**Kick-off: egg tray inkjet marking machine**

Our customers are small egg farms and packing stations. They must put a date and producer code on every egg, and most still stamp by hand. They want a machine that prints the eggs while they sit in the tray. We expect to build 60 a year in our own workshop and with local suppliers.

**The work**
- Pulp trays of 5 x 6 eggs at 50 mm pitch, up to 300 mm wide. Egg tops stand 60 to 75 mm above the tray's underside, and the tray's posts 52 mm.
- 10 000 eggs an hour.
- Each mark within 5 mm of the egg's crown, measured along the machine.
- Room for five full trays in line, 10 kg together, so one person can load ahead and unload behind.

**Print heads**
- Bought heads need 2 to 12 mm between nozzle and shell. A head with its controller costs about €700.
- Allow 1.5 kg for a head, so that we can change supplier.

**Site**
- Trays slide across from packing tables 740 to 760 mm high.
- Floor space 2000 x 850 mm. Mass below 110 kg, for two people with a trolley.
- Dry, dusty rooms up to 35 °C. Broken egg is wiped off with a damp cloth and cleaner.
- 230 V single phase, 450 W at most.

**Safety**
- To IEC 60204-1. One person loads at the end and another may stand at the side; each needs an emergency stop within reach. Nothing may restart by itself after a stop or a mains failure.
- Whatever moves above the trays within reach of hands must stall below 100 N.

**Cost**
- €4000 to build, print equipment included.

Processes and suppliers are open.

The designer's answer:

**Ten seconds a tray**

10 000 eggs an hour is one tray of 30 every 10.8 s. The simplest machine has six fixed heads over a moving belt. Six heads at €700 come to €4200, more than the whole machine may cost, so I use one head and move it.

The head could travel both ways over a standing tray, but then something must still bring the trays in and out. A belt that steps one row at a time does both jobs, and leaves the head one axis across the belt.

I give the head a 300 mm stroke at 350 mm/s. One row takes 1.05 s, which leaves 0.19 s for each ramp, or 1.8 m/s². The belt steps 50 mm in 0.35 s, and I allow 0.7 s to bring up the next tray. A tray then takes 5 x 1.05 + 4 x 0.35 + 0.7 = 7.4 s. That needs a print controller that reverses its message on alternate rows. If every row prints in the same direction, the empty returns make it 12.6 s, or 10.5 s if the belt steps during them, which leaves 0.3 s to spare.

**The cross slide**

A ball screw of 10 mm lead would have to turn at 2100 rpm for 350 mm/s, where a stepper has little torque left. A toothed belt on a 30-tooth, 5 mm pitch pulley moves 150 mm a turn, so the motor turns at 140 rpm. I choose the belt.

The carriage weighs about 3.2 kg with a 1.5 kg head: 3.2 x 1.8 = 6 N to accelerate. The head's cord adds 3.3 N at full stretch. With wipers, belt and rotor I estimate 21 N, still to be measured. An 86 mm stepper with 6.8 N m at 5 A is far too strong for this, but I use one on the conveyor, and a single motor type is cheaper to buy and stock. Here I run it at 1.3 A: 6.8 x 1.3 / 5 = 1.77 N m, or 74 N at the belt. It stalls against a hand, and still has 55 N when running.

The carriage rides on two blocks of a size 15 rail, inside a 70 mm wide aluminium extrusion. A cover lies over its open top, and the slider's wings pass up on both sides of it. Identical milled housings close both ends. One takes the motor on its side face, so the motor's length lies along the conveyor and adds nothing to the width. The other takes the idler, which two screws pull to 60 N a span. That puts 120 N on the motor's shaft, within the 220 N I allow there.

We need only 30 m of extrusion a year, too little to pay for a die, so this section has to come from a maker who already draws one.

The module stands on a beam between two posts, 148 mm clear of the belt. A single post would carry it, but the second is only one more sawn tube, and gives the head's cable its own way down.

**Setting the gap**

The head hangs on a slotted strip, clamped by a star knob. The nozzle can be set from 69 to 119 mm above the belt. Over 60 mm eggs the lowest setting leaves 9 mm, and over 75 mm eggs the highest leaves 44 mm. If someone loosens the knob, the head must not drop on the eggs. Four disc springs under it should keep about 34 N of drag after one turn, against 18 N for a 1.5 kg head and its 0.33 kg strip. That is an estimate to be tested. The springs are slack after 1.8 turns, and the head drops before that: the knob needs a stop, which isn't in the model yet.

**The conveyor**

The roller centres are 1735 mm apart, so five 296 mm trays fit. The 330 mm PVC belt slides on a folded sheet bed; carrying rollers would jog the eggs and cost more. Friction at 0.3 on trays and belt is about 34 N, and stepping some 17 kg, rollers and rotor included, at 1.6 m/s² takes 27 N. At 26 mm radius that is 1.6 N m. I allow 2.4 N m for a dirty bed, and the drive gives 5.7 N m running.

The motor hangs under the belt's end, out of the aisle, and drives through 20 and 30 teeth. One full step moves the belt 163 / 300 = 0.54 mm.

The rollers are 50 mm tubes, tapered toward their ends to centre the belt. Welded frames vary in width. The near bearing therefore locates the drive roller, the far one floats 2 mm either way, and shims fill the gap beside the bed. The tail axle moves 15 mm either way on two M8 screws for tension and tracking.

The belt runs onto the drive roller at the top and onto the tail roller at the bottom. The 5 mm slit beside each of its edges would let a fingertip into these nips. Flat guards on the drive roller's bearing blocks and angles under the take-up blocks, all of 2 mm stainless sheet, therefore lap the edges by 5 mm and stand 3 mm clear of the belt.

**Finding each row**

Pulp trays are not accurate, so counting steps from the tray's edge would add up errors. A photocell looks over the tray guide at the nearest egg of every row, 25 mm before the nozzle. On a 67 mm high egg with the beam 9 mm below the top, the egg's second edge passes 17 mm after its middle. That leaves 8 mm to correct the stop. The other five eggs in the row are trusted to the tray's pitch.

**Frame and cabinet**

Cleaner and broken egg rule out bare mild steel, and paint chips where trays knock it. I use stainless 304 tube, 50 x 30 x 1.5 mm, sawn, drilled and TIG welded. The 14.2 m weigh 26 kg. A 3 mm wall would weigh 50 kg and break the mass limit.

At 60 machines a year no press or casting tool pays. Sheet parts are laser-cut and folded, and blocks are milled from aluminium bar. Rivet nuts give the thin tube its threads.

The electrics sit in a closed cabinet under the belt, because a fan would draw in dust. About 1.1 m² of wall at 5.5 W/m²K sheds 60 W at 10 K above the room, against 55 W of expected losses.

Three emergency stops, one on the side panel, one on the near pulley housing facing the loading end and one on the near rail at that end, lie in series in the contactor's coil circuit. The contactor holds itself in, so only the start button restores motor power.

**Cables, assembly and service**

The traverse motor's and switches' cables go down inside the near post and loop below the glands, so that drips fall off. The head's spiral cord slides on a rod behind the module and goes down the far post. The cable of the loading end's stop runs under the near rail and over the cabinet's roof, and loops below its gland in the cabinet's right wall. The switches have plugs under the module, so one can be changed without drawing a cable.

The frame is welded first. The cross slide is built and tensioned on the bench, then set on two dowels and held by four screws from below. Rollers, bed and drive follow, then the cabinet with its wired backplate. The conveyor belt is spliced in place, and the guards are screwed on over its edges. Guide, photocell, the loading end's stop and head come last. Four screws free the drive guard.

**Check against the brief**

- 10 000 eggs an hour: met at 7.4 s a tray with a reversing controller; without one it is 10.5 s at best, with 0.3 s to spare. The parts list must still ask for reversing.
- Trays to 300 mm: met for reach. The nozzle passes the outer eggs' centres by 25 mm on each side. The ramps take 34 mm, so the outer eggs are printed while the speed still changes; their marks are to be tested. At their centres the head does 300 mm/s, which shrinks the marks by a seventh unless the controller gets the motor's steps; the model lacks that signal.
- Egg tops 60 to 75 mm: the print gap is met for trays of one grade; within a tray the tops may differ by 10 mm at most, less the shell's fall across the mark. A mixed tray can differ by 15 mm and is missed: do customers need such trays printed? If so, we must find a head that prints across 2 + 15 = 17 mm plus that fall, which may cost more. The model doesn't have such a head. Detection is to be tested: for 60 mm eggs the beam's centre is only 2 mm above the tray's posts. Its 3 mm spot clears them by 0.5 mm, so a finer one must be sought.
- Mark within 5 mm: to be tested, above all on the five eggs the photocell does not see.
- Five trays, 10 kg: met for length and drive torque.
- 1.5 kg head: met for the traverse; the height clamp is to be tested.
- Table height: met. The feet set the belt from 735 to 782 mm, for tables of 740 to 760 mm.
- Floor space: met, 1809 x 728 mm over screw heads and cord, of 2000 x 850 mm.
- Mass: I budgeted 80.6 kg, and the pieces add up to about 91 kg, which is the mass I state. That is over my budget but under 110 kg; to be weighed.
- 450 W: an estimate, to be measured. At full output the supplies give 350 + 60 = 410 W before losses, so the real loads must be added up.
- Stall below 100 N: 74 N if torque falls in proportion to current. A motor near saturation at 5 A gives more than that at 1.3 A, so the stall force is to be measured, and the impact of a moving carriage with it.
- Emergency stops: met for the loader. The panel and the pulley housing serve people at either side, but the nearer of these two buttons lies 615 mm in from the loading end, low on the far side. The third stop therefore stands 94 mm in from that end, at belt height on the near side. On the far side by the unloading end, the panel's button is 1185 mm away, which is out of reach: that end needs a fourth stop, which the model lacks.
- Restart and IEC 60204-1: the circuit is laid out for them, to be tested. It has a single contactor, so its performance level must be worked out too. The belt can pull about 365 N, and its nips at the rollers still need a risk assessment. Fixed guards cover the slits that lead to them at both ends.
- 35 °C and dust: to be tested. The cabinet sheds under a tenth more than its estimated losses, so these must be measured and the devices' ratings checked at 45 °C. The bearings have only their own seals, so damp wiping is the limit and hosing is not allowed.
- €4000: not costed; parts and hours must be priced before release. One head, one motor type, no encoders and no tooling serve it.

design.py (build123d, millimetres) builds the pieces and their assembly, and ends with product, the parts list, where each made piece names the folder of its shop programs. Part 1 of 4:

FILE: design.py
"""Whole-tray egg inkjet coder: a stepping belt conveyor under a cross slide that carries the print head."""

import math

from build123d import *


X, Y, Z = Vector(1, 0, 0), Vector(0, 1, 0), Vector(0, 0, 1)
SIDES = (-1, 1)
ON_FACE = (Align.CENTER, Align.CENTER, Align.MIN)
UNDER_FACE = (Align.CENTER, Align.CENTER, Align.MAX)

# Screws, nuts and holes
PITCH = {3: 0.5, 4: 0.7, 5: 0.8, 6: 1, 8: 1.25, 10: 1.5, 16: 2}
TAP_DRILL = {3: 2.5, 4: 3.3, 5: 4.2, 6: 5, 8: 6.8, 16: 14}
CLEAR = {3: 3.4, 4: 4.5, 5: 5.5, 6: 6.6, 8: 9, 10: 10.5}
CAP_HEAD = {3: (5.5, 2.5), 4: (7, 3), 5: (8.5, 4)}  # ISO 4762: across, key
BUTTON_HEAD = {3: (5.7, 2), 4: (7.6, 2.5), 5: (9.5, 3), 6: (10.5, 4)}  # ISO 7380: across, key
LOCK_NUT = {4: (7, 3.2, 5), 5: (8, 4.7, 6.2), 6: (10, 5.2, 7)}  # ISO 10511: flats, hexagon, height
CLINCH_NUT = {3: (4.2, 6.3, 1.5), 4: (5.4, 7.9, 2)}  # shank, across, high
WELD_NUT = {5: (10, 3.3, 0.7), 10: (17, 6.85, 1.15), 16: (24, 11.2, 1.8)}  # DIN 929: flats, hexagon, pilot
WELD_NUT_HOLE = {5: 7, 10: 12.5, 16: 18.8}  # DIN 929: it takes the pilot
RIVET_NUT_D, RIVET_NUT_L, RIVET_NUT_HEAD = 9, 13, 10  # M6 rivet nut, its head flush in a countersink
HEAVY_WASHER, WIDE_WASHER, CONTACT_WASHER = (6.4, 17, 3), (6.4, 18, 1.6), (6.1, 14, 1.3)  # DIN 6340, ISO 7093, NF E 25-511
LEAD_IN = 0.5
SHEET, CORNER_R, WIDE_CLEAR = 1.5, 3, {5: 6, 6: 7}  # holes across bends have more play

# Frame
TUBE_W, TUBE_H, TUBE_WALL, TUBE_R = 50, 30, 1.5, 2
HALF_LENGTH, HALF_WIDTH = 900, 200
RAIL_Y, INNER_Y = HALF_WIDTH - TUBE_H / 2, HALF_WIDTH - TUBE_H
FRAME_Z, TOP_Z = 60, 750
RAIL_Z, LOW_Z = TOP_Z - TUBE_W / 2, FRAME_Z + TUBE_W / 2
RAIL_FROM, RAIL_TO = -810, 840
LEG_X, FOOT_PLATE_T = 735, 4
LEG_Z = FRAME_Z + FOOT_PLATE_T
LEG_L = TOP_Z - TUBE_W - LEG_Z
LOW_RAIL_L, CROSS_L = 2 * LEG_X - TUBE_W, 2 * INNER_Y
UPPER_CROSS_Z = 650
GANTRY_X, GANTRY_Z, SHORT_POST_X = 130, 930, -370
POST_Y = HALF_WIDTH + TUBE_H / 2
POST_L, SHORT_POST_L = GANTRY_Z - FRAME_Z, TOP_Z - FRAME_Z
GROMMET_HOLE, GROMMET_Z = 20, (722, 875)
BEAM_Z, LEAD_X, LEAD_HOLE = GANTRY_Z - TUBE_H / 2, 8, 26  # the switches' leads run inside the beam
VENT_D, ACCESS_D = 4, 12  # for the weld gas, and for screw heads in the beam
FOOT_D, FOOT_M, FOOT_STEM = 80, 16, 105

# Conveyor
ROLLER_D, ROLLER_WALL, ROLLER_L = 50, 5, 336
CROWN, CROWN_L = 0.3, 70  # tapered ends centre the belt
DRIVE_X, TAIL_X = 870, -865
BELT_W, BELT_T = 330, 2
ROLLER_BEARING = (20, 42, 12)  # 6004
BLOCK, BLOCK_BORE = 60, 36
BLOCK_SEAT_DEEP, END_FLOAT = 17, 2  # the near bearing locates the drive roller; the far one floats either way with the frame's width
BORE_CLIP, SHAFT_CLIP, CLIP_PLAY = (36.5, 44.5, 1.75), (19, 24, 1.2), 0.1  # DIN 472 and DIN 471 circlips as fitted
SHOULDERS_Y = (ROLLER_BEARING[2] - BLOCK_SEAT_DEEP - INNER_Y, INNER_Y + BLOCK_SEAT_DEEP - ROLLER_BEARING[2] - END_FLOAT)
TONGUE_L, TONGUE_W, TONGUE_T, TONGUE_NOSE = 50, 46.6, 26.5, 1  # plugs into the rail
TONGUE_HOLES, TONGUE_THREAD = (15, 37), 15
TAKE_UP, TAKE_UP_SLOT, TAKE_UP_DEPTH, TAKE_UP_Y = 15, 20.2, 24, 182
TAKE_UP_HOLE = 10  # ISO 273 coarse: the two M8 screws meet the axle's threads as the frame's width came out
SHAFT_D, SHAFT_NEAR, SHAFT_FAR, AXLE_HALF = 25, -243, 188, 192.7
PULLEY_BORE, SHAFT_STEP_Y = 19, -192  # the bearing passes freely over the pulley's seat
TAIL_FLOAT, SHIM_RING = 0.4, (20.1, 26, 1)
KEY_W, KEY_L, KEY_DEPTH, KEYWAY, KEY_Y = 6, 25, 3.5, 12.3, -226  # DIN 6885
HUB_PLAY, WELD_CHAMFER = 0.1, 2.5  # the hubs' welds are dressed flush
RING_PRESS, RING_PLAY, PULLEY_PLAY = 0.01, 0.01, 0.02  # a bearing's turning ring is pressed (k6, M7), and its standing ring slides (g6, H7)
DRIVE_JOURNAL, BLOCK_SEAT = ROLLER_BEARING[0] + RING_PRESS, ROLLER_BEARING[1] + RING_PLAY
TAIL_JOURNAL, ROLLER_SEAT = ROLLER_BEARING[0] - RING_PLAY, ROLLER_BEARING[1] - RING_PRESS
PULLEY_SEAT = PULLEY_BORE - PULLEY_PLAY
BED_PLAY, BED_SHIM = 2, (20, 26)  # the bed lies against the near rail, and is shimmed to the far one as the frame came out
BED_W = 2 * INNER_Y - BED_PLAY
BED_X, BED_FLANGE, BED_L, BED_NUTS = (RAIL_FROM + RAIL_TO) / 2, 40, 823, (50, 420)  # two equal halves under the belt
BED_NUTS_X = tuple(BED_X + s * x for s in SIDES for x in BED_NUTS)
BED_HOLES = (*BED_NUTS, *(RAIL_TO - BED_X - h for h in TONGUE_HOLES))
TONGUE_SCREWS_X = (*(RAIL_FROM + h for h in TONGUE_HOLES), *(RAIL_TO - h for h in TONGUE_HOLES))
NIP_FROM, NIP_THREAD = BELT_W / 2 - 5, 8  # guards lap the belt's edges where it runs onto the rollers, 3 clear of it
DRIVE_NIP, DRIVE_NIP_SCREWS = (60, 38), (44, 6)  # screws: pitch, and out from the middle
TAIL_NIP, TAIL_NIP_X, TAIL_NIP_SCREWS, TAIL_NIP_Z = (42, 22, 80), TAIL_X + 10, (60, 36), RAIL_Z - ROLLER_D / 2 - BELT_T - 5

# Stepper motors: NEMA 34 face
MOTOR_W, MOTOR_L, MOTOR_HOLES, MOTOR_PILOT, MOTOR_PILOT_H = 86, 98, 69.6, 73, 1.6
MOTOR_SHAFT, MOTOR_SHAFT_L, MOTOR_KEY, MOTOR_KEYWAY = 14, 37, 5, 9.3
MOTOR_FLANGE, FRONT_BELL, REAR_BELL, REAR_DISC, ROTOR_D = 9, 15, 19, 68, 50

# HTD 5M pulleys and belts
TOOTH_PITCH, PITCH_LINE, GROOVE_D, GROOVE_DEPTH, TOOTH_TIP_R = 5, 0.57, 3.2, 2.15, 0.48
BIG_TEETH, SMALL_TEETH = 30, 20
TIMING_W, TIMING_BACK, BELT_TOOTH = 15, 1.7, 2.9
PULLEY_Y, PULLEY_HUB, PULLEY_FLANGE, PULLEY_FACE = -207, 17, 1.5, 17
PULLEY_W, FLANGE_RISE, BIG_HUB, SMALL_HUB = PULLEY_FACE + 2 * PULLEY_FLANGE, 2.2, 36, 26
HUB_SLIT, HUB_CLAMP_L, HUB_SCREW_AT = 1.5, 14, (-12, 5, 7)

# Conveyor drive and guard
X_MOTOR_X, X_MOTOR_Z, MESH_TURN = 845, 618, 6  # the turn puts the motor pulley in mesh with the belt
GUARD_W, GUARD_H, GUARD_DEEP, GUARD_X, GUARD_Z = 208, 208, 47.5, 797, 653
GUARD_Y, GUARD_SCREW_Y, GUARD_SCREW_Z = -248, -213, 72
PLATE_T, PLATE_FLANGE, GUARD_PLAY = 3, 22, 1  # the guard's sides spring in to their screws; unscrewed, it rests on the plate's top edge, 4.5 above the pulley
PLATE_W, PLATE_H = GUARD_W - 2 * SHEET - GUARD_PLAY, GUARD_H - 2 * SHEET - GUARD_PLAY
PLATE_RAIL_X, PLATE_LEG_Z = (725, 775), (580, 680)
PLATE_SCREWS = (*((x, RAIL_Z) for x in PLATE_RAIL_X), *((LEG_X, z) for z in PLATE_LEG_Z))
PLATE_SHAFT_HOLE, MOTOR_SLIDE, PILOT_SLOT, GUARD_NUT_HOLE = 24, 6, 73.4, WELD_NUT_HOLE[5]

#: one fixed guide is the datum for trays up to 300 wide
GUIDE_W, GUIDE_H, GUIDE_L, GUIDE_Y, GUIDE_TOP = 25, 35, 1600, -162.5, 792
BRACKET_T = 4
GUIDE_BRACKET = (94, 44, 50)  # down, across, wide
GUIDE_BRACKET_X, BRACKET_SCREWS_Z = (-580, 378), (740, 711)
CELL_Z, CELL_SHELF_Z, CELL_HOLDER_Y = 810, 778, -198  # the beam passes 6 over the tray's posts and 9 under the eggs' tops
CELL_SLIDE = 8  # its height is set to the grade of egg
CELL_BRACKET, CELL_HOLDER = (76, 55, 30), (50, 46, 30)
CELL_SCREWS_Y = (-220, -238)
THIN, SENSOR_HOLE = 2, 12.3
CELL_L, CELL_NOSE_Y = 66, -179

# Cross slide
BASE_W, BASE_L, BASE_T = 80, 480, 10
SPACER_L, SPACER_Y, SPACER_HOLES = 45, 135, 24
MODULE_BOLTS_Y = tuple(s * SPACER_Y + t * SPACER_HOLES / 2 for s in SIDES for t in SIDES)
GANTRY_SCREWS, DOWEL_D, DOWEL_L, DOWEL_Y, DOWEL_PRESS, DOWEL_HOLE = (32, 2 * SPACER_Y), 6, 16, 100, 0.01, 6.2  # base plate to beam
MODULE_Z = GANTRY_Z + 2 * BASE_T
MODULE_W, PROFILE_H, PROFILE_L, PROFILE_WALL = 70, 68, 500, 4
SLOT_W, SLOT_LIP, SLOT_ROOM, SLOT_DEEP, SIDE_SLOT_Z = 6.2, 2.5, 12, 9.5, 29
WEB_FROM, WEB_TO, CHANNEL_HALF = 21, 27, 24
PORTS, PORT_THREAD = ((-14, 7), (14, 7), (-28.5, 62)), 14  # across, up
HOUSING_H, HOUSING_IN, HOUSING_OUT, END_PLATE_T = 80, 55, 44, 1
PULLEY_AXIS_Y, PULLEY_AXIS_Z = PROFILE_L / 2 + HOUSING_IN, MODULE_Z + HOUSING_H / 2
PULLEY_BEARING, IDLER_BORE, IDLER_SPACER = (15, 28, 7), 25, (15.2, 18, 2.5)  # 6902
CHAMBER_D, CHAMBER_FLOOR, RECESS_D, RECESS_DEEP = 54, 13, 73.1, 2.5
IDLER_SLOT, IDLER_SLIDE = 15.2, 10
TENSION_Z = 24  # two screws draw the idler to 60 N a span: 120 N on the motor's shaft, which bears 220 N at its middle
IDLER_JOURNAL, IDLER_COLLAR_D, IDLER_COLLAR_TO, IDLER_AXLE_ENDS = PULLEY_BEARING[0] - RING_PLAY, 18, 34.8, (-32, 39)
BELT_HOLE, BELT_HOLE_Z, BELT_HOLE_DEEP = 20, 23.5, 50
CHEEK_X, CHEEK_Y, CHEEK_HOLES, CHEEK_THREAD = 47, -8, 44, 10  # two M4 holes in each housing's closed cheek
PORT_BORE, PORT_GRIP, MOTOR_THREAD = 9, 40, 9
COVER_W, COVER_L, COVER_T, COVER_SCREW_X, COVER_SCREW_Y, COVER_THREAD = 48, 570, 3, 17, 277, 9
RAIL_W, RAIL_H, RAIL_L, RAIL_HOLE_PITCH, RAIL_HOLES, RAIL_GRIP = 15, 12.5, 470, 60, 8, 7.2  # size 15 guide
RUNNER_W, RUNNER_L, RUNNER_TOP, RUNNER_HOLES, RUNNER_THREAD, RUNNER_Y = 34, 56.8, 24, 26, 6, 30
STROKE, OVERTRAVEL = 300, 5
BUFFER_D, BUFFER_L, BUFFER_X, BUFFER_Z, BUFFER_THREAD, PILLAR_L = 12, 15, 17, 14, 10, 40

# Carriage
CARRIAGE_Y, CARRIAGE_W, CARRIAGE_L = -170, 72, 120
SLIDER_Z = MODULE_Z + WEB_TO + RUNNER_TOP
SLIDER_H, SLIDER_FLOOR, SLIDER_KEEL_W, SLIDER_KEEL_H = 37, 7, 46, 19
TROUGH_W, WING_GAP, WING_FROM = 38, 51, 26
RUNNER_SINK = (8, 4.4)
TABLE_T, TABLE_SCREW_X, TABLE_SCREW_PITCH, TABLE_THREAD = 6, 30.5, 28, 10
WING_SCREW_Y, WING_SCREW_Z = 28, 31.5
GRIP_W, GRIP_L, GRIP_T, GRIP_Y, GRIP_SCREW_X, GRIP_SLIDE = 37, 45, 6.8, 30, 13.5, 8
GRIP_CHANNEL_W, GRIP_CHANNEL_DEEP, GRIP_GROOVES, CLAMP_T = 16, 1.5, 8, 3
FLAG_Z, FLAG_H, FLAG_FROM, FLAG_TO, FLAG_TAB_W, FLAG_TAB_L, FLAG_STEP = 1011, 31, -58, 115, 40, 32, 5
FLAG_SCREW_Y, FLAG_SLOT_Z, FLAG_SLIDE, FLAG_TAB_R = 7, 1029, 10, 8
HANGER_W, HANGER_T, HANGER_DROP, HANGER_RISE, HANGER_CHANNEL = 72, 10, 25, 64, 2
KNOB_Z, KNOB_STUD, HEAD_DOWN, HEAD_UP = 975, 16, 7, 43
KNOB_SPRING = (6.2, 12.5, 1.4)
STRIP_W, STRIP_T, STRIP_PLAY, STRIP_RISE, STRIP_DROP, STRIP_FOOT = 30, 6, 0.3, 20, 125, (90, 40)
HEAD_SIZE, HEAD_FROM_Y, HEAD_Z, NOZZLE_Y = (40, 90, 90), -159, 828, -149  # the stroke is centred on the tray
HEAD_SCREWS_Y, HEAD_SCREWS_Z = (35, 75), 870
STRIP_X = GANTRY_X - CARRIAGE_W / 2 - HANGER_T + HANGER_CHANNEL
HEAD_X = STRIP_X - STRIP_T - HEAD_SIZE[0] / 2

# Switches, emergency stop and the head's cord on the cross slide
HOME_Y, HOME_OUT, HOME_SHELF_Z, HOME_TOP, HOME_L = -70, 22, 992, FLAG_Z - 1.5, 46
HOME_BRACKET, SWITCH_SCREWS = (22, 36, 48), 32
FAR_Y, FAR_TOP, FAR_W, FAR_L, FAR_FOOT, FAR_SCREWS = 179, FLAG_Z - 3, 30, 53, 8, 22
PLUG_D, PLUG_L, PLUG_X = 8.5, 55, 112  # each switch's plug pulls out from under the module
BACK_X, IDLER_COVER, IDLER_COVER_Y = GANTRY_X - MODULE_W / 2, (90, 48, 80), 354
CORD_D, CORD_Z, CORD_Y, COIL_D, CORD_LEG_W, CORD_LEG_Z = 4, 988, -138, 34, 42, 997  # the spiral cord hangs on a rod behind the module
HEAD_LEAD_Y, HEAD_LEAD_Z, HEAD_LOOP = HEAD_FROM_Y + HEAD_SIZE[1] / 2, 898, 36  # the cord leaves the head in a loop that follows its height
POST_CLIP_Z, POST_BEND = 900, 13  # the cord is tied behind the far post, and turns close round it, clear of the head
ROD_D, ROD_Z, ROD_FROM, ROD_THREAD, ROD_HOLE = 8, 1008, -232, 12, 11
ROD_L, COIL_Z = IDLER_COVER_Y - THIN - ROD_FROM, ROD_Z + ROD_D / 2 + CORD_D - COIL_D / 2
ARM_Y, CORD_ARM, ARM_SCREW_Y, ARM_SCREWS = -100, (52, 36, CORD_LEG_W), -143, 22
SMALL_GLAND, SENSOR_NUT = (12, 15, 22, 4.5), (12, 18, 6)  # thread, flats, high, bore
COIL_FROM, COIL_TO = ARM_Y + SENSOR_NUT[2], IDLER_COVER_Y - THIN - SMALL_GLAND[2]
STATION, STATION_GRIP, STOP_BRACKET = (40, 60, 22), 10, (92, 43, 66)  # second emergency stop, at hand height on the near side, facing the loading end
STATION_Y, STATION_Z = CHEEK_X - PULLEY_AXIS_Y, PULLEY_AXIS_Z + CHEEK_Y
LOADER_X, LOADER_NUTS, LOADER_BRACKET = -730, 24, (44, 48, 60)  # third emergency stop, on the near rail at the loading end
LOADER_Y, LOADER_GLAND_Y, LOADER_CLIPS_X = -226, -75, (-620, -490)

# Cabinet: closed against dust; its walls give off the 55 W of losses at 10 K above the room
CABINET_X, CABINET_W, CABINET_D, CABINET_H, CABINET_LIP = -120, 446, 384, 580, 30
CABINET_Z, CABINET_FRONT = FRAME_Z + TUBE_W, HALF_WIDTH - CABINET_D
RELIEF_W, RELIEF_L, SEAM = 2, 5, 0.25
BEARER_X, FLOOR_SCREW_Y = 190, 110
DOOR_FROM, DOOR_W, DOOR_H, DOOR_DEEP, DOOR_Z = -341, 426, 585, 15, 404.5
HINGE_D, HINGE_L, HINGE_PIN, HINGE_WEB, HINGE_Z = 10, 30, 5, 6, (210, 590)
HINGE_X, HINGE_Y = DOOR_FROM + DOOR_W + HINGE_WEB, CABINET_FRONT - HINGE_WEB
LOCK_X, LOCK_D, LOCK_FLATS, LOCK_L, BEZEL_D, BEZEL_H = -300, 22, 20, 17, 34, 10
CAM_REACH, CAM_W, CAM_T, CAM_LAND, CAM_WING, CAM_RAMP = 21, 18, 3, 7, (10, 13), 5  # its bent wing leads behind the lip and draws the door in
SEAL_W, DOOR_SWING = 12, 90
STAY_PIVOT, STAY_PIN = Vector(-109, -172, 148), Vector(-140, -120, 148)  # the stay stops the door short of the post
STAY_W, STAY_T, STAY_SLOT, STAY_BOLT, STAY_SLEEVE = 22, 3, 10.6, 10, (6.4, 10, 4)
STAY_L = ((STAY_PIVOT - Vector(HINGE_X, HINGE_Y)).rotate(Axis.Z, DOOR_SWING) + Vector(HINGE_X, HINGE_Y) - STAY_PIN).length
STAY_FROM, STAY_TO = (STAY_PIN - STAY_PIVOT).length - STAY_SLOT, STAY_L + STAY_BOLT / 2
DOOR_LUG, ANCHOR_W, ANCHOR_L, ANCHOR_H = (38, 18, 60), 60, 60, STAY_PIN.Z - CABINET_Z - SHEET
PANEL_Z, BUTTON_D, HOLE_PLAY = 622, 22, 0.3  # operator's panel in the far wall
DISPLAY_X, DISPLAY_CUT, DISPLAY_STUDS, DISPLAY_DEEP = -70, (156, 78), (170, 60), 36
START_X, STOP_X, EMERGENCY_X, DATA_AT = -190, -230, -285, (55, 600)
PANEL_HOLE, NOTCH_W, NOTCH_OVER = BUTTON_D + HOLE_PLAY, 3.2, 24.1  # IEC 60947-5-1 cut-out, whose notch keeps the device from turning
ISOLATOR_AT, INLET_AT = (100, 622), (20, 622)  # y, z in the left wall
EARTH_Y, EARTHS_Z = 20, (560, 520, 480, 440)  # a stud each for inlet, control supply, motor supply and door
INLET_CUT, INLET_SCREWS = (28, 20), 40
GLAND_Z, BIG_GLANDS_Y, SMALL_GLANDS_Y, HEAD_GLAND_X = 655, (85, 125), (-15, 15, 45, -45), 60
STUD_FLANGE, DOOR_STUD_AT, CLIPS_X, CLIP_DROP = 2, (30, 230), (250, 430, 610), 7
CROSS_CLIPS_X, CROSS_CLIPS_Y = 748, (-92, 100)

# Backplate and what it carries: places are across and up from its middle
BACK_W, BACK_H, BACK_T, BACK_Z, BACK_GAP, BACK_SCREWS = 380, 420, 1.5, 355, 15, (360, 396)
BACK_Y = HALF_WIDTH - SHEET - BACK_GAP - BACK_T
DIN_UP, DIN_L, DUCT_UP, DUCT_W, DUCT_H, DUCT_SLOT, DUCT_PITCH, STRIP_SCREWS = 140, 350, 50, 40, 60, 7, 10, 336
BREAKER, CONTACTOR, CONTROL_SUPPLY = (-145, 36, 82, 72), (-100, 45, 78, 84), (-50, 40, 90, 100)  # place, wide, high, deep
PLC, TERMINALS = (30, 100, 90, 76), (120, 62, 50, 48)
SUPPLY_AT, SUPPLY_SIZE, SUPPLY_HOLES = (-115, -92.5), (115, 215, 30), (50, 150)
SUPPLY_PLATE, SUPPLY_SCREWS, HEAD_RELIEF = (142, 166), (128, 110), 10
DRIVERS_AT, DRIVER_SIZE, DRIVER_HOLES = ((-15, -60), (55, -60)), (52, 130, 97), 142
PRINTER_AT, PRINTER_SIZE, PRINTER_HOLES = (135, -130), (80, 90, 35), 102
BOARD_AT, BOARD_SIZE, BOARD_HOLES, BOARD_GAP = (135, -25), (80, 60, 1.6), (70, 50), 10
BOARD_SOCKETS, BOARD_SOCKET_Y = (-15, 15), 22  # to the PLC, to the print controller

# Trays of 5 x 6 eggs
TRAYS_X, TRAY_Y, TRAY_L, TRAY_W, EGG_PITCH, ROWS, COLUMNS = (-572, -165, 252), 1, 296, 300, 50, 5, 6
EGG_D, EGG_POINT, EGG_BLUNT, EGG_SEAT = 44, 32, 25, 10
BELT_TOP = TOP_Z + BELT_T
CELL_X = HEAD_X - EGG_PITCH / 2


def at(point, up=Z, along=None):
    """The place at a point whose z is up and whose x is along."""
    along = along if along is not None else Y if abs(up.X) > 0.5 else X
    return Plane(origin=point, x_dir=along, z_dir=up).location


def corners(width, height, middle=(0, 0)):
    return [(middle[0] + s * width / 2, middle[1] + t * height / 2) for s, t in ((-1, -1), (1, -1), (1, 1), (-1, 1))]


def row(pitch, count):
    return [(k - (count - 1) / 2) * pitch for k in range(count)]


def tip_radius(teeth):
    return round(teeth * TOOTH_PITCH / math.pi / 2 - PITCH_LINE, 2)


def drill(places, d, depth):
    """Holes into the faces at the places."""
    with Locations(*places):
        Cylinder(d / 2, depth, align=UNDER_FACE, mode=Mode.SUBTRACT)


def tap(places, m, depth):
    """Blind threads, drilled three pitches deeper."""
    drill(places, m, depth)
    drill(places, TAP_DRILL[m], depth + 3 * PITCH[m])


def drill_walls(holes):
    """(place, diameter) holes through one wall of a tube; those of rivet nuts are countersunk."""
    for place, d in holes:
        drill([place], d, TUBE_WALL)
        if d == RIVET_NUT_D:
            with Locations(place):
                Cone(d / 2, RIVET_NUT_HEAD / 2, (RIVET_NUT_HEAD - d) / 2, align=UNDER_FACE, mode=Mode.SUBTRACT)


def rims(part, d, z):
    """The round edges of that diameter at that height."""
    return [e for e in part.edges().filter_by(GeomType.CIRCLE) if abs(e.radius - d / 2) < 0.01 and abs(e.arc_center.Z - z) < 0.01]


def tube_section(plane, w, h):
    with BuildSketch(plane) as section:
        RectangleRounded(w, h, TUBE_R)
        RectangleRounded(w - 2 * TUBE_WALL, h - 2 * TUBE_WALL, TUBE_R - TUBE_WALL, mode=Mode.SUBTRACT)
    return section.sketch


def angle_section(plane, long, high, t):
    """Sheet with one bend of radius t; the outer corner is the origin."""
    with BuildSketch(plane) as section:
        with Locations((long, high)):
            RectangleRounded(2 * long, 2 * high, 2 * t)
            RectangleRounded(2 * (long - t), 2 * (high - t), t, mode=Mode.SUBTRACT)
        Rectangle(long, high, align=Align.MIN, mode=Mode.INTERSECT)
    return section.sketch


def channel_section(plane, wide, high, t):
    """Sheet with both edges bent up at radius t."""
    with BuildSketch(plane) as section:
        with Locations((0, high)):
            RectangleRounded(wide, 2 * high, 2 * t)
            RectangleRounded(wide - 2 * t, 2 * (high - t), t, mode=Mode.SUBTRACT)
        Rectangle(wide, high, align=(Align.CENTER, Align.MIN), mode=Mode.INTERSECT)
    return section.sketch


def pan(wide, high, deep):
    """Sheet with four edges bent up; the corners meet edge to edge."""
    extrude(channel_section(Plane.XZ, wide, deep, SHEET), high / 2 - 2 * SHEET, both=True)
    extrude(channel_section(Plane.YZ, high, deep, SHEET), wide / 2 - 2 * SHEET, both=True)
    with Locations(*[(s * (wide - SHEET) / 2, 0, 2 * SHEET) for s in SIDES]):
        Box(SHEET, high - 2 * (SHEET + SEAM), deep - 2 * SHEET, align=ON_FACE)
    with Locations(*[(0, s * (high - SHEET) / 2, 2 * SHEET) for s in SIDES]):
        Box(wide - 2 * (SHEET + SEAM), SHEET, deep - 2 * SHEET, align=ON_FACE)


def turned(*points):
    """A body of revolution about z through (radius, z)."""
    with BuildSketch(Plane.XZ) as section:
        Polygon(*points, align=None)
    revolve(section.sketch, Axis.Z)


def hexagon(flats, z=0):
    with BuildSketch(Plane.XY.offset(z)) as section:
        RegularPolygon(flats / 2, 6, major_radius=False)
    return section.sketch


def belt_teeth(wheels):
    """Centres of a toothed belt's teeth, beginning in a groove of the first pulley."""
    (x0, y0, r0), (x1, y1, r1) = wheels
    way, apart = math.atan2(y1 - y0, x1 - x0), math.hypot(x1 - x0, y1 - y0)
    lean, sunk, places = math.acos((r0 - r1) / apart), GROOVE_DEPTH - GROOVE_D / 2, []
    span, on = apart * math.sin(lean), -(way + lean) * (r0 + PITCH_LINE) % TOOTH_PITCH
    for x, y, r, start, wrap in ((x0, y0, r0, way + lean, 2 * (math.pi - lean)), (x1, y1, r1, way - lean, 2 * lean)):
        arc = wrap * (r + PITCH_LINE)
        while on < arc + span:
            turn, straight = start + min(on, arc) / (r + PITCH_LINE), max(on - arc, 0)
            places.append((x + (r - sunk) * math.cos(turn) - straight * math.sin(turn), y + (r - sunk) * math.sin(turn) + straight * math.cos(turn)))
            on += TOOTH_PITCH
        on -= arc + span
    return places


def band(wheels, thickness, width, toothed=False):
    """A closed belt round two wheels, each (x, y, radius), in the plane z = 0."""
    (x0, y0, r0), (x1, y1, r1) = wheels
    way, lean = math.atan2(y1 - y0, x1 - x0), math.acos((r0 - r1) / math.hypot(x1 - x0, y1 - y0))
    with BuildSketch() as loop:
        for grow, mode in ((thickness, Mode.ADD), (0, Mode.SUBTRACT)):
            first = [(x0 + (r0 + grow) * math.cos(way + a), y0 + (r0 + grow) * math.sin(way + a)) for a in (lean, math.pi, -lean)]
            second = [(x1 + (r1 + grow) * math.cos(way + a), y1 + (r1 + grow) * math.sin(way + a)) for a in (-lean, 0, lean)]
            with BuildLine():
                ThreePointArc(*first)
                Line(first[2], second[0])
                ThreePointArc(*second)
                Line(second[2], first[0])
            make_face(mode=mode)
        if toothed:
            with Locations(*belt_teeth(wheels)):
                Circle(BELT_TOOTH / 2)
    extrude(loop.sketch, width / 2, both=True)


# ---------------------------------------------------------------- frame


def top_rail_holes(side):
    """(place, diameter) of each hole in the near (-1) or far (1) top rail."""
    inner, outer = -side * TUBE_H / 2, side * TUBE_H / 2
    holes = [(at((x, inner, 0), -side * Y), RIVET_NUT_D) for x in BED_NUTS_X]
    holes += [(at((x, inner, 0), -side * Y), CLEAR[6]) for x in TONGUE_SCREWS_X]
    if side < 0:
        holes += [(at((x, outer, z - RAIL_Z), -Y), RIVET_NUT_D) for x in (*GUIDE_BRACKET_X, CELL_X, LOADER_X) for z in BRACKET_SCREWS_Z]
        holes += [(at((x, outer, 0), -Y), RIVET_NUT_D) for x in PLATE_RAIL_X]
    return holes


def top_rail(side):
    with BuildPart() as rail:
        extrude(tube_section(Plane.YZ.offset(RAIL_FROM), TUBE_H, TUBE_W), RAIL_TO - RAIL_FROM)
        drill_walls(top_rail_holes(side))
    return rail.part


def make_near_rail():
    return top_rail(-1)


def make_far_rail():
    return top_rail(1)


def frame_tube(length, holes):
    """Frame tube along z, with (place, diameter) holes through one wall."""
    with BuildPart() as tube:
        extrude(tube_section(Plane.XY, TUBE_W, TUBE_H), length)
        drill_walls(holes)
    return tube.part


def vent(length):
    return [(at((-TUBE_W / 2, 0, length / 2), -X), VENT_D)]


LEG_HOLES = [(at((-TUBE_W / 2, 0, LEG_L - TUBE_H), -X), VENT_D)]
DRIVE_LEG_HOLES = [(at((0, -TUBE_H / 2, z - LEG_Z), -Y), RIVET_NUT_D) for z in PLATE_LEG_Z]
BEARER_HOLES = [(at((TUBE_W / 2, 0, INNER_Y + s * FLOOR_SCREW_Y), X), RIVET_NUT_D) for s in SIDES]
POST_GROMMETS = [at((s * TUBE_W / 2, 0, z - FRAME_Z), s * X) for s, z in ((1, GROMMET_Z[0]), (1, GROMMET_Z[1]), (-1, GROMMET_Z[0]))]
POST_HOLES = [(place, GROMMET_HOLE) for place in (*POST_GROMMETS, at((LEAD_X, TUBE_H / 2, BEAM_Z - FRAME_Z), Y))]
BEAM_HOLES = [(at((x, s * TUBE_H / 2, HALF_WIDTH + y), s * Y), d) for s, d in zip(SIDES, (CLEAR[5], ACCESS_D)) for x, y in corners(*GANTRY_SCREWS)]
BEAM_HOLES += [(at((0, -TUBE_H / 2, HALF_WIDTH + y), -Y), d) for d, places in ((ACCESS_D, MODULE_BOLTS_Y), (DOWEL_HOLE, row(2 * DOWEL_Y, 2))) for y in places]
BEAM_HOLES += [(at((LEAD_X, -TUBE_H / 2, HALF_WIDTH + y), -Y), GROMMET_HOLE) for y in (HOME_Y, FAR_Y)]


def make_low_rail():
    return frame_tube(LOW_RAIL_L, vent(LOW_RAIL_L))


def make_leg():
    return frame_tube(LEG_L, LEG_HOLES)


def make_drive_leg():
    return frame_tube(LEG_L, DRIVE_LEG_HOLES)


def make_cross_member():
    return frame_tube(CROSS_L, vent(CROSS_L))


def make_bearer():
    return frame_tube(CROSS_L, BEARER_HOLES)


def make_post():
    return frame_tube(POST_L, POST_HOLES)


def make_short_post():
    return frame_tube(SHORT_POST_L, [])


def make_gantry_beam():
    return frame_tube(2 * HALF_WIDTH, BEAM_HOLES)


def make_foot_plate():
    with BuildPart() as plate:
        with BuildSketch():
            RectangleRounded(TUBE_W, TUBE_H, TUBE_R)
            Circle(WELD_NUT_HOLE[FOOT_M] / 2, mode=Mode.SUBTRACT)
        extrude(amount=FOOT_PLATE_T)
    return plate.part


def make_levelling_foot():
    with BuildPart() as foot:
        turned((0, 0), (FOOT_D / 2, 0), (FOOT_D / 2, 6), (34, 11), (15, 22), (12, 22), (12, 26), (0, 26))
        extrude(hexagon(19, 26), 9)
        Cylinder(FOOT_M / 2, FOOT_STEM, align=ON_FACE)
        drill([(26, 0, 22)], 10, 22)  # anchor hole
    return foot.part


def make_tube_plug(w, h):
    with BuildPart() as plug:  # its ribs are left off
        with BuildSketch():
            RectangleRounded(w, h, TUBE_R)
        extrude(amount=3)
        chamfer(plug.edges().group_by(Axis.Z)[-1], 1)
        with BuildSketch():
            RectangleRounded(w - 2 * TUBE_WALL, h - 2 * TUBE_WALL, TUBE_R)
            Rectangle(w - 8, h - 8, mode=Mode.SUBTRACT)
        extrude(amount=-12)
    return plug.part


def make_grommet():
    neck = GROMMET_HOLE / 2
    with BuildPart() as grommet:
        turned((neck - 2, 1.5), (neck + 2, 1.5), (neck + 2, 0), (neck, 0), (neck, -TUBE_WALL), (neck + 0.6, -TUBE_WALL), (neck - 0.5, -3.5), (neck - 2, -3.5))
    return grommet.part


def make_cable_clip():
    with BuildPart() as clip:
        Box(19, 19, 3, align=ON_FACE)
        with BuildSketch(Plane.YZ):
            with Locations((0, CLIP_DROP)):
                Circle(4.8)
                Circle(3.3, mode=Mode.SUBTRACT)
        extrude(amount=2.5, both=True)
    return clip.part


# ---------------------------------------------------------------- conveyor


def make_slider_bed():
    with BuildPart() as bed:
        extrude(channel_section(Plane.YZ.offset(SEAM), BED_W, BED_FLANGE, SHEET), BED_L - SEAM)
        drill([at((x, s * BED_W / 2, TOP_Z - RAIL_Z), s * Y) for s in SIDES for x in BED_HOLES], WIDE_CLEAR[6], SHEET)
    return bed.part


def make_bed_shim():
    with BuildPart() as shim:
        with BuildSketch():
            RectangleRounded(*BED_SHIM, CORNER_R)
            with Locations((0, -BED_SHIM[1] / 2)):
                SlotCenterToCenter(BED_SHIM[1], CLEAR[6], rotation=90, mode=Mode.SUBTRACT)
        extrude(amount=BED_PLAY)
    return shim.part


def tongue(block, root, way):
    """The end of a block that plugs into the rail and lies against its inner wall."""
    top = TUBE_H - TUBE_WALL
    with BuildSketch(Plane(at((root, 0, top - TONGUE_T / 2), way * X))) as section:
        RectangleRounded(TONGUE_W, TONGUE_T, TUBE_R)
    extrude(section.sketch, TONGUE_L)
    chamfer(block.edges().group_by(Axis.X)[0 if way < 0 else -1], TONGUE_NOSE)
    tap([(root + way * h, 0, top) for h in TONGUE_HOLES], 6, TONGUE_THREAD)


def make_bearing_block():
    with BuildPart() as block:
        Box(BLOCK, BLOCK, TUBE_H, align=ON_FACE)
        fillet(block.edges().filter_by(Axis.Z).group_by(Axis.X)[-1], TUBE_R)
        tongue(block, -BLOCK / 2, -1)
        drill([(0, 0, TUBE_H)], BLOCK_BORE, TUBE_H)
        drill([(0, 0, TUBE_H)], BLOCK_SEAT, BLOCK_SEAT_DEEP)
        chamfer(rims(block, BLOCK_SEAT, TUBE_H), LEAD_IN)
        with Locations((0, 0, TUBE_H - BLOCK_SEAT_DEEP + ROLLER_BEARING[2])):
            Cylinder(BORE_CLIP[1] / 2, BORE_CLIP[2] + CLIP_PLAY, align=ON_FACE, mode=Mode.SUBTRACT)
        tap([at((x, s * BLOCK / 2, TUBE_H / 2), s * Y) for s in SIDES for x in row(DRIVE_NIP_SCREWS[0], 2)], 5, NIP_THREAD)  # it fits either side
    return block.part


def make_take_up_block():
    end, root = -HALF_LENGTH - TAIL_X, RAIL_FROM - TAIL_X
    with BuildPart() as block:
        with Locations(((end + root) / 2, 0)):
            Box(root - end, TUBE_W, TUBE_H, align=ON_FACE)
        tongue(block, root, 1)
        with BuildSketch(Plane.XY.offset(TUBE_H)):
            SlotCenterToCenter(2 * TAKE_UP, TAKE_UP_SLOT)
        extrude(amount=-TAKE_UP_DEPTH, mode=Mode.SUBTRACT)
        drill([at((end, 0, HALF_WIDTH - TAKE_UP_Y), -X)], TAKE_UP_HOLE, -end - TAKE_UP)
        tap([at((x, y, 0), -Z) for x, y in corners(*TAIL_NIP_SCREWS, (TAIL_NIP_X - TAIL_X, 0))], 5, NIP_THREAD)  # it fits either side
    return block.part


def make_drive_nip_guard():
    """y points away from the belt."""
    with BuildPart() as guard:
        with BuildSketch():
            RectangleRounded(*DRIVE_NIP, CORNER_R)
        extrude(amount=THIN)
        drill([(x, DRIVE_NIP_SCREWS[1], THIN) for x in row(DRIVE_NIP_SCREWS[0], 2)], CLEAR[5], THIN)
    return guard.part


def make_tail_nip_guard():
    with BuildPart() as guard:
        bracket(TAIL_NIP, THIN)
        drill([at((0, y, RAIL_Z - TAIL_NIP_SCREWS[1] / 2 - TAIL_NIP_Z), -X) for y in row(TAIL_NIP_SCREWS[0], 2)], CLEAR[5], THIN)
    return guard.part


def make_roller_tube():
    r, end = ROLLER_D / 2, ROLLER_L / 2
    half = [(r, end - CROWN_L), (r - CROWN, end - LEAD_IN), (r - CROWN - LEAD_IN, end), (r - ROLLER_WALL, end)]
    with BuildPart() as tube:
        turned(*half, *[(x, -z) for x, z in reversed(half)])
        drill([at((0, 0, s * ROLLER_L / 2), s * Z) for s in SIDES], ROLLER_SEAT, ROLLER_BEARING[2])
        chamfer([e for s in SIDES for e in rims(tube, ROLLER_SEAT, s * end)], LEAD_IN)
    return tube.part


def make_roller_hub():
    with BuildPart() as hub:
        Cylinder((ROLLER_BEARING[1] - HUB_PLAY) / 2, ROLLER_BEARING[2], align=ON_FACE)
        Hole((SHAFT_D + HUB_PLAY) / 2)
        chamfer(hub.edges().filter_by(GeomType.CIRCLE).group_by(Axis.Z)[-1], WELD_CHAMFER)
    return hub.part


def make_drive_shaft():
    near, far = SHOULDERS_Y
    with BuildPart() as shaft:
        for d, start, end in ((SHAFT_D, near, far), (DRIVE_JOURNAL, SHAFT_STEP_Y, SHAFT_FAR), (PULLEY_SEAT, SHAFT_NEAR, SHAFT_STEP_Y)):
            with Locations((0, 0, start)):
                Cylinder(d / 2, end - start, align=ON_FACE)
        with Locations((0, 0, SHAFT_STEP_Y)):
            Cone(PULLEY_SEAT / 2, DRIVE_JOURNAL / 2, 2 * LEAD_IN, align=UNDER_FACE)
        chamfer(rims(shaft, PULLEY_SEAT, SHAFT_NEAR) + rims(shaft, DRIVE_JOURNAL, SHAFT_FAR), 2 * LEAD_IN)
        with BuildSketch(Plane.XY.offset(near - ROLLER_BEARING[2])):
            Circle(SHAFT_D / 2)
            Circle(SHAFT_CLIP[0] / 2, mode=Mode.SUBTRACT)
        extrude(amount=-SHAFT_CLIP[2] - CLIP_PLAY, mode=Mode.SUBTRACT)
        with BuildSketch(Plane(at((PULLEY_BORE / 2, 0, KEY_Y), X, Z))):
            SlotOverall(KEY_L, KEY_W)
        extrude(amount=-KEY_DEPTH, mode=Mode.SUBTRACT)
    return shaft.part


def make_tail_axle():
    journal = TAIL_JOURNAL
    with BuildPart() as axle:
        Cylinder(SHAFT_D / 2, ROLLER_L - 2 * ROLLER_BEARING[2] - TAIL_FLOAT)
        Cylinder(journal / 2, 2 * AXLE_HALF)
        chamfer([e for s in SIDES for e in rims(axle, journal, s * AXLE_HALF)], 2 * LEAD_IN)
        drill([at((-journal / 2, 0, s * TAKE_UP_Y), -X) for s in SIDES], 8, journal)
    return axle.part


def make_key():
    with BuildPart() as key:
        with BuildSketch():
            SlotOverall(KEY_L, KEY_W)
        extrude(amount=KEY_W)
    return key.part


def make_conveyor_belt():
    with BuildPart() as belt:
        band([(TAIL_X, 0, ROLLER_D / 2), (DRIVE_X, 0, ROLLER_D / 2)], BELT_T, BELT_W)
    return belt.part


# ---------------------------------------------------------------- stepper motors and conveyor drive


def motor_outline(z, size=MOTOR_W):
    """The square with its corners scooped out for the screws."""
    with BuildSketch(Plane.XY.offset(z)) as outline:
        Rectangle(size, size)
        with Locations(*corners(MOTOR_W, MOTOR_W)):
            RectangleRounded(28, 28, 6, mode=Mode.SUBTRACT)
    return outline.sketch


def make_motor_front():
    with BuildPart() as bell:
        with BuildSketch():
            RectangleRounded(MOTOR_W, MOTOR_W, 6)
        extrude(amount=-MOTOR_FLANGE)
        extrude(motor_outline(0), -FRONT_BELL)
        Cylinder(MOTOR_PILOT / 2, MOTOR_PILOT_H, align=ON_FACE)
        drill(corners(MOTOR_HOLES, MOTOR_HOLES), CLEAR[5], MOTOR_FLANGE)
        Hole(MOTOR_SHAFT / 2 + 0.03)
    return bell.part


def make_motor_stator():
    with BuildPart() as stator:
        extrude(motor_outline(-FRONT_BELL, MOTOR_W - 1), FRONT_BELL + REAR_BELL - MOTOR_L)
        Hole(ROTOR_D / 2 + 0.1)
    return stator.part


def make_motor_rear():
    with BuildPart() as bell:
        extrude(motor_outline(-MOTOR_L), REAR_BELL)
        chamfer(bell.edges().group_by(Axis.Z)[0], 1.5)
        drill([(0, 0, REAR_BELL - MOTOR_L)], MOTOR_SHAFT + 0.06, 12)
        drill([at((0, 0, -MOTOR_L), -Z)], REAR_DISC, 1)
        drill([at((x, y, -MOTOR_L), -Z) for x, y in [(0, 0), *corners(44, 66)]], 8, 2)
    return bell.part


def make_motor_rotor():
    with BuildPart() as rotor:
        with Locations((0, 0, MOTOR_SHAFT_L)):
            Cylinder(MOTOR_SHAFT / 2, MOTOR_SHAFT_L + MOTOR_L - 8, align=UNDER_FACE)
        chamfer(rims(rotor, MOTOR_SHAFT, MOTOR_SHAFT_L), LEAD_IN)
        with Locations((0, 0, -FRONT_BELL - 0.1)):
            Cylinder(ROTOR_D / 2, MOTOR_L - FRONT_BELL - REAR_BELL - 0.2, align=UNDER_FACE)
        with BuildSketch(Plane(at((4, 0, 22.5), X, Z))):
            SlotOverall(25, MOTOR_KEY)
        extrude(amount=MOTOR_KEY)
    return rotor.part


def toothed_rim(teeth, z):
    """HTD 5M teeth between two flanges, from z up."""
    tip = tip_radius(teeth)
    with BuildSketch(Plane.XY.offset(z + PULLEY_FLANGE)) as rim:
        Circle(tip)
        with PolarLocations(tip - GROOVE_DEPTH + GROOVE_D / 2, teeth):
            Circle(GROOVE_D / 2, mode=Mode.SUBTRACT)
        fillet(rim.vertices(), TOOTH_TIP_R)
    extrude(rim.sketch, PULLEY_FACE, Z)
    with Locations((0, 0, z), (0, 0, z + PULLEY_FLANGE + PULLEY_FACE)):
        Cylinder(tip + FLANGE_RISE, PULLEY_FLANGE, align=ON_FACE)


def keyed_pulley(teeth, hub, bore, key, keyway):
    Cylinder(hub / 2, PULLEY_HUB, align=ON_FACE)
    toothed_rim(teeth, PULLEY_HUB)
    drill([(0, 0, PULLEY_HUB + PULLEY_W)], bore, PULLEY_HUB + PULLEY_W)
    Box(keyway, key, PULLEY_HUB + PULLEY_W, align=(Align.MIN, Align.CENTER, Align.MIN), mode=Mode.SUBTRACT)


def make_stock_pulley(teeth, hub, bore, key, keyway):
    with BuildPart() as pulley:
        keyed_pulley(teeth, hub, bore, key, keyway)
        drill([at((0, hub / 2, PULLEY_HUB / 2), Y)], 5, hub / 2)
    return pulley.part


def make_drive_belt():
    with BuildPart() as belt:
        band([(0, 0, tip_radius(BIG_TEETH)), (X_MOTOR_X - DRIVE_X, X_MOTOR_Z - RAIL_Z, tip_radius(SMALL_TEETH))], TIMING_BACK, TIMING_W, toothed=True)
    return belt.part


def make_motor_plate():
    motor = (X_MOTOR_X - GUARD_X, X_MOTOR_Z - GUARD_Z)
    with BuildPart() as plate:
        extrude(channel_section(Plane.XZ, PLATE_W, PLATE_FLANGE, PLATE_T), PLATE_H / 2, both=True)
        with BuildSketch():
            with Locations(motor):
                SlotCenterToCenter(MOTOR_SLIDE, PILOT_SLOT, rotation=90)
            with Locations(*corners(MOTOR_HOLES, MOTOR_HOLES, motor)):
                SlotCenterToCenter(MOTOR_SLIDE, CLEAR[5], rotation=90)
            with Locations((DRIVE_X - GUARD_X, RAIL_Z - GUARD_Z)):
                Circle(PLATE_SHAFT_HOLE / 2)
            with Locations(*[(x - GUARD_X, z - GUARD_Z) for x, z in PLATE_SCREWS]):
                Circle(CLEAR[6] / 2)
        extrude(amount=PLATE_T, mode=Mode.SUBTRACT)
        drill([at((s * PLATE_W / 2, t * GUARD_SCREW_Z, -HALF_WIDTH - GUARD_SCREW_Y), s * X) for s in SIDES for t in SIDES], GUARD_NUT_HOLE, PLATE_T)
    return plate.part


def make_drive_guard():
    with BuildPart() as guard:
        pan(GUARD_W, GUARD_H, GUARD_DEEP)
        drill([at((s * GUARD_W / 2, t * GUARD_SCREW_Z, GUARD_SCREW_Y - GUARD_Y), s * X) for s in SIDES for t in SIDES], WIDE_CLEAR[5], SHEET)
    return guard.part


def make_tray_guide():
    with BuildPart() as guide:
        extrude(tube_section(Plane.XY, GUIDE_W, GUIDE_H), GUIDE_L)
    return guide.part


def bracket(size, t):
    extrude(angle_section(Plane.XZ, size[0], size[1], t), size[2] / 2, both=True)


def make_guide_bracket():
    with BuildPart() as part:
        bracket(GUIDE_BRACKET, BRACKET_T)
        drill([(GUIDE_TOP + BRACKET_T - z, 0, BRACKET_T) for z in BRACKET_SCREWS_Z], CLEAR[6], BRACKET_T)
    return part.part


def make_photocell_bracket():
    with BuildPart() as part:
        bracket(CELL_BRACKET, BRACKET_T)
        drill([(CELL_SHELF_Z - z, 0, BRACKET_T) for z in BRACKET_SCREWS_Z], CLEAR[6], BRACKET_T)
        drill([at((0, 0, -HALF_WIDTH - y), -X) for y in CELL_SCREWS_Y], CLEAR[4], BRACKET_T)
    return part.part


def make_photocell_holder():
    with BuildPart() as part:
        bracket(CELL_HOLDER, THIN)
        drill([(CELL_HOLDER_Y - y, 0, THIN) for y in CELL_SCREWS_Y], CLEAR[4], THIN)
        with BuildSketch(Plane(at((0, 0, CELL_Z - CELL_SHELF_Z), X, Z))):
            SlotCenterToCenter(CELL_SLIDE, SENSOR_HOLE)
        extrude(amount=THIN, mode=Mode.SUBTRACT)
    return part.part


def make_loading_stop_bracket():
    """It turns the third emergency stop toward the loading end; y is up."""
    with BuildPart() as part:
        bracket(LOADER_BRACKET, BRACKET_T)
        drill([(LOADER_NUTS, z - RAIL_Z, BRACKET_T) for z in BRACKET_SCREWS_Z], CLEAR[6], BRACKET_T)
        drill([at((0, y, -HALF_WIDTH - LOADER_Y), -X) for y in row(CHEEK_HOLES, 2)], CLEAR[4], BRACKET_T)
    return part.part


def make_barrel_sensor(length):
    """M12 x 1; its face is at z = 0."""
    with BuildPart() as sensor:
        turned((0, 0), (5.5, 0), (6, -0.5), (6, 8 - length), (5, 8 - length), (3, -length), (0, -length))
    return sensor.part


# ---------------------------------------------------------------- cross slide


def make_base_plate():
    with BuildPart() as plate:
        with BuildSketch():
            RectangleRounded(BASE_W, BASE_L, CORNER_R)
        extrude(amount=BASE_T)
        drill([(0, y, BASE_T) for y in MODULE_BOLTS_Y], CLEAR[5], BASE_T)
        drill([(LEAD_X, y, BASE_T) for y in (HOME_Y, FAR_Y)], LEAD_HOLE, BASE_T)
        drill([(x, y, BASE_T) for x, y in corners(*GANTRY_SCREWS)], 5, BASE_T)
        drill([(0, s * DOWEL_Y, BASE_T) for s in SIDES], DOWEL_D - DOWEL_PRESS, BASE_T)
    return plate.part


def make_module_spacer():
    with BuildPart() as spacer:
        with BuildSketch():
            RectangleRounded(MODULE_W, SPACER_L, CORNER_R)
        extrude(amount=BASE_T)
        drill([(0, s * SPACER_HOLES / 2, BASE_T) for s in SIDES], CLEAR[5], BASE_T)
    return spacer.part


def both_sides(half):
    return half + [(-x, z) for x, z in reversed(half)]


def profile_section():
    """Outline and chamber of the extrusion: a slot below and in each side, a web for the rail, a chamber for the belt's return."""
    side, wall, mouth, room = MODULE_W / 2, MODULE_W / 2 - PROFILE_WALL, SLOT_W / 2, SLOT_ROOM / 2
    boss, sill = side - SLOT_DEEP - 3, SLOT_DEEP + 3
    slot = [(mouth, 0), (mouth, SLOT_LIP), (room, SLOT_LIP), (room, SLOT_DEEP)]
    outline = slot[::-1] + [(side - 1, 0), (side, 1)]
    outline += [(side - deep, SIDE_SLOT_Z - w) for w, deep in slot] + [(side - deep, SIDE_SLOT_Z + w) for w, deep in slot[::-1]]
    outline += [(side, PROFILE_H - 1), (side - 1, PROFILE_H), (CHANNEL_HALF, PROFILE_H), (CHANNEL_HALF, PROFILE_H - 11), (wall, PROFILE_H - 15)]
    outline += [(wall, SIDE_SLOT_Z + room + 3), (boss, SIDE_SLOT_Z + room + 3), (boss, WEB_TO)]
    chamber = [(19, sill), (19, PROFILE_WALL), (wall, PROFILE_WALL), (wall, WEB_FROM - 1), (boss, WEB_FROM - 1), (boss - 1, WEB_FROM)]
    return both_sides(outline), both_sides(chamber)


def profile_ports():
    return [at((-s * x, s * PROFILE_L / 2, z), s * Y) for s in SIDES for x, z in PORTS]


def make_module_profile():
    outline, chamber = profile_section()
    with BuildPart() as profile:
        with BuildSketch(Plane.XZ):
            Polygon(*outline, align=None)
            Polygon(*chamber, align=None, mode=Mode.SUBTRACT)
        extrude(amount=PROFILE_L / 2, both=True)
        drill([(0, y, WEB_TO) for y in row(RAIL_HOLE_PITCH, RAIL_HOLES)], 4, WEB_TO - WEB_FROM)
        tap(profile_ports(), 5, PORT_THREAD)
    return profile.part

def make_pulley_housing():
    """It takes the motor or the idler. z is the pulley's axis, with the open face on top; x points to the profile and y up."""
    top = MODULE_W / 2
    with BuildPart() as housing:
        with Locations(((HOUSING_IN - HOUSING_OUT) / 2, 0)):
            Box(HOUSING_IN + HOUSING_OUT, HOUSING_H, MODULE_W)
        drill([(0, 0, top)], RECESS_D, RECESS_DEEP)
        chamfer(rims(housing, RECESS_D, top), LEAD_IN)
        for wide, depth in ((CHAMBER_D, top + CHAMBER_FLOOR), (IDLER_SLOT, MODULE_W)):
            with BuildSketch(Plane.XY.offset(top)):
                SlotCenterToCenter(IDLER_SLIDE, wide)
            extrude(amount=-depth, mode=Mode.SUBTRACT)
        drill([at((-HOUSING_OUT, 0, s * TENSION_Z), -X) for s in SIDES], CLEAR[5], HOUSING_OUT - IDLER_SLIDE)
        tap([(x, y, top) for x, y in corners(MOTOR_HOLES, MOTOR_HOLES)], 5, MOTOR_THREAD)
        tap([at((CHEEK_X, CHEEK_Y + y, -top), -Z) for y in row(CHEEK_HOLES, 2)], 4, CHEEK_THREAD)
        drill([at((HOUSING_IN, s * BELT_HOLE_Z, 0), X) for s in SIDES], BELT_HOLE, BELT_HOLE_DEEP)
        ports = [at((-HOUSING_OUT, z - HOUSING_H / 2, x), -X) for x, z in PORTS]
        drill(ports, CLEAR[5], HOUSING_IN + HOUSING_OUT)
        drill(ports, PORT_BORE, HOUSING_IN + HOUSING_OUT - PORT_GRIP)
        tap([at((HOUSING_IN, BUFFER_Z, BUFFER_X), X)], 4, BUFFER_THREAD)
        tap([at((PULLEY_AXIS_Y - COVER_SCREW_Y, HOUSING_H / 2, s * COVER_SCREW_X), Y) for s in SIDES], 4, COVER_THREAD)
    return housing.part


def housing_plate(holes):
    with BuildPart() as plate:
        with BuildSketch():
            RectangleRounded(MODULE_W, HOUSING_H, END_PLATE_T)
        extrude(amount=END_PLATE_T)
        for x in holes:
            drill([(x, 0, END_PLATE_T)], CLEAR[5], END_PLATE_T)
    return plate.part


def make_end_plate():
    return housing_plate([])


def make_idler_plate():
    return housing_plate(row(2 * TENSION_Z, 2))


def make_traverse_pulley():
    """Its slit hub is clamped on the motor's keyed shaft, which alone carries it."""
    screw = at(HUB_SCREW_AT, Y)
    with BuildPart() as pulley:
        keyed_pulley(BIG_TEETH, BIG_HUB, MOTOR_SHAFT, MOTOR_KEY, MOTOR_KEYWAY)
        Box(BIG_HUB, HUB_SLIT, HUB_CLAMP_L, align=(Align.MAX, Align.CENTER, Align.MIN), mode=Mode.SUBTRACT)
        with Locations((0, 0, HUB_CLAMP_L)):
            Box(BIG_HUB, 2 * BIG_HUB, HUB_SLIT, align=(Align.MAX, Align.CENTER, Align.MIN), mode=Mode.SUBTRACT)
        drill([screw], 5, BIG_HUB)
        drill([screw], CLEAR[5], HUB_SCREW_AT[1])
        drill([at(HUB_SCREW_AT, -Y)], PORT_BORE, BIG_HUB)
    return pulley.part


def make_idler_pulley():
    with BuildPart() as pulley:
        toothed_rim(BIG_TEETH, -PULLEY_W / 2)
        Hole(IDLER_BORE / 2)
        drill([at((0, 0, s * PULLEY_W / 2), s * Z) for s in SIDES], PULLEY_BEARING[1] - RING_PRESS, PULLEY_BEARING[2])
    return pulley.part


def make_idler_axle():
    start, end = IDLER_AXLE_ENDS
    with BuildPart() as axle:
        with Locations((0, 0, start)):
            Cylinder(IDLER_JOURNAL / 2, end - start, align=ON_FACE)
        with Locations((0, 0, PULLEY_W / 2)):
            Cylinder(IDLER_COLLAR_D / 2, IDLER_COLLAR_TO - PULLEY_W / 2, align=ON_FACE)
        chamfer(rims(axle, IDLER_JOURNAL, start) + rims(axle, IDLER_JOURNAL, end), LEAD_IN)
        drill([at((-IDLER_COLLAR_D, 0, s * TENSION_Z), -X) for s in SIDES], 5, 2 * IDLER_COLLAR_D)
    return axle.part


def make_traverse_belt():
    with BuildPart() as belt:  # its two ends are drawn joined between the grips
        band([(s * PULLEY_AXIS_Y, 0, tip_radius(BIG_TEETH)) for s in SIDES], TIMING_BACK, TIMING_W)  # its teeth are left off
    return belt.part


def make_module_cover():
    with BuildPart() as cover:
        with BuildSketch():
            RectangleRounded(COVER_W, COVER_L, CORNER_R)
        extrude(amount=COVER_T)
        drill([(x, y, COVER_T) for x, y in corners(2 * COVER_SCREW_X, 2 * COVER_SCREW_Y)], CLEAR[4], COVER_T)
    return cover.part


def guide_rail_section(play):
    with BuildSketch(Plane.XZ) as section:
        Rectangle(RAIL_W + 2 * play, RAIL_H + play, align=(Align.CENTER, Align.MIN))
        with Locations(*[(s * RAIL_W / 2, 8.5) for s in SIDES]):
            Circle(1.8 - play, mode=Mode.SUBTRACT)
    return section.sketch


def make_linear_rail():
    with BuildPart() as rail:
        extrude(guide_rail_section(0), RAIL_L / 2, both=True)
        holes = [(0, y, RAIL_H) for y in row(RAIL_HOLE_PITCH, RAIL_HOLES)]
        drill(holes, CLEAR[4], RAIL_H)
        drill(holes, 7.5, RAIL_H - RAIL_GRIP)
    return rail.part


def make_runner_block():
    with BuildPart() as block:
        with Locations((0, 0, RUNNER_TOP)):
            Box(RUNNER_W, 40, 19.5, align=UNDER_FACE)
        with Locations((0, 0, RUNNER_TOP - 0.5)):
            Box(RUNNER_W - 1, RUNNER_L, 19, align=UNDER_FACE)  # return caps and wipers
        extrude(guide_rail_section(0.03), RUNNER_L, both=True, mode=Mode.SUBTRACT)
        drill([(x, y, RUNNER_TOP) for x, y in corners(RUNNER_HOLES, RUNNER_HOLES)], 4, RUNNER_THREAD)
    return block.part


def make_buffer():
    with BuildPart() as buffer:
        Cylinder(BUFFER_D / 2, BUFFER_L, align=ON_FACE)
        fillet(rims(buffer, BUFFER_D, BUFFER_L), 1.5)
        Cylinder(2, 8, align=UNDER_FACE)
    return buffer.part


def make_hex_spacer(m, flats, length, stud):
    with BuildPart() as spacer:
        extrude(hexagon(flats), length)
        Cylinder(m / 2, stud, align=UNDER_FACE)
        drill([(0, 0, length)], m, stud + 2)
    return spacer.part


def make_slot_nut(m):
    with BuildPart() as nut:
        Box(14, SLOT_ROOM - 0.6, 6, align=UNDER_FACE)
        Hole(m / 2)
    return nut.part


def make_switch_bracket():
    with BuildPart() as part:
        bracket(HOME_BRACKET, THIN)
        drill([(HOME_SHELF_Z - MODULE_Z - SIDE_SLOT_Z, s * SWITCH_SCREWS / 2, THIN) for s in SIDES], CLEAR[5], THIN)
        drill([at((0, 0, HOME_OUT), -X)], SENSOR_HOLE, THIN)
    return part.part
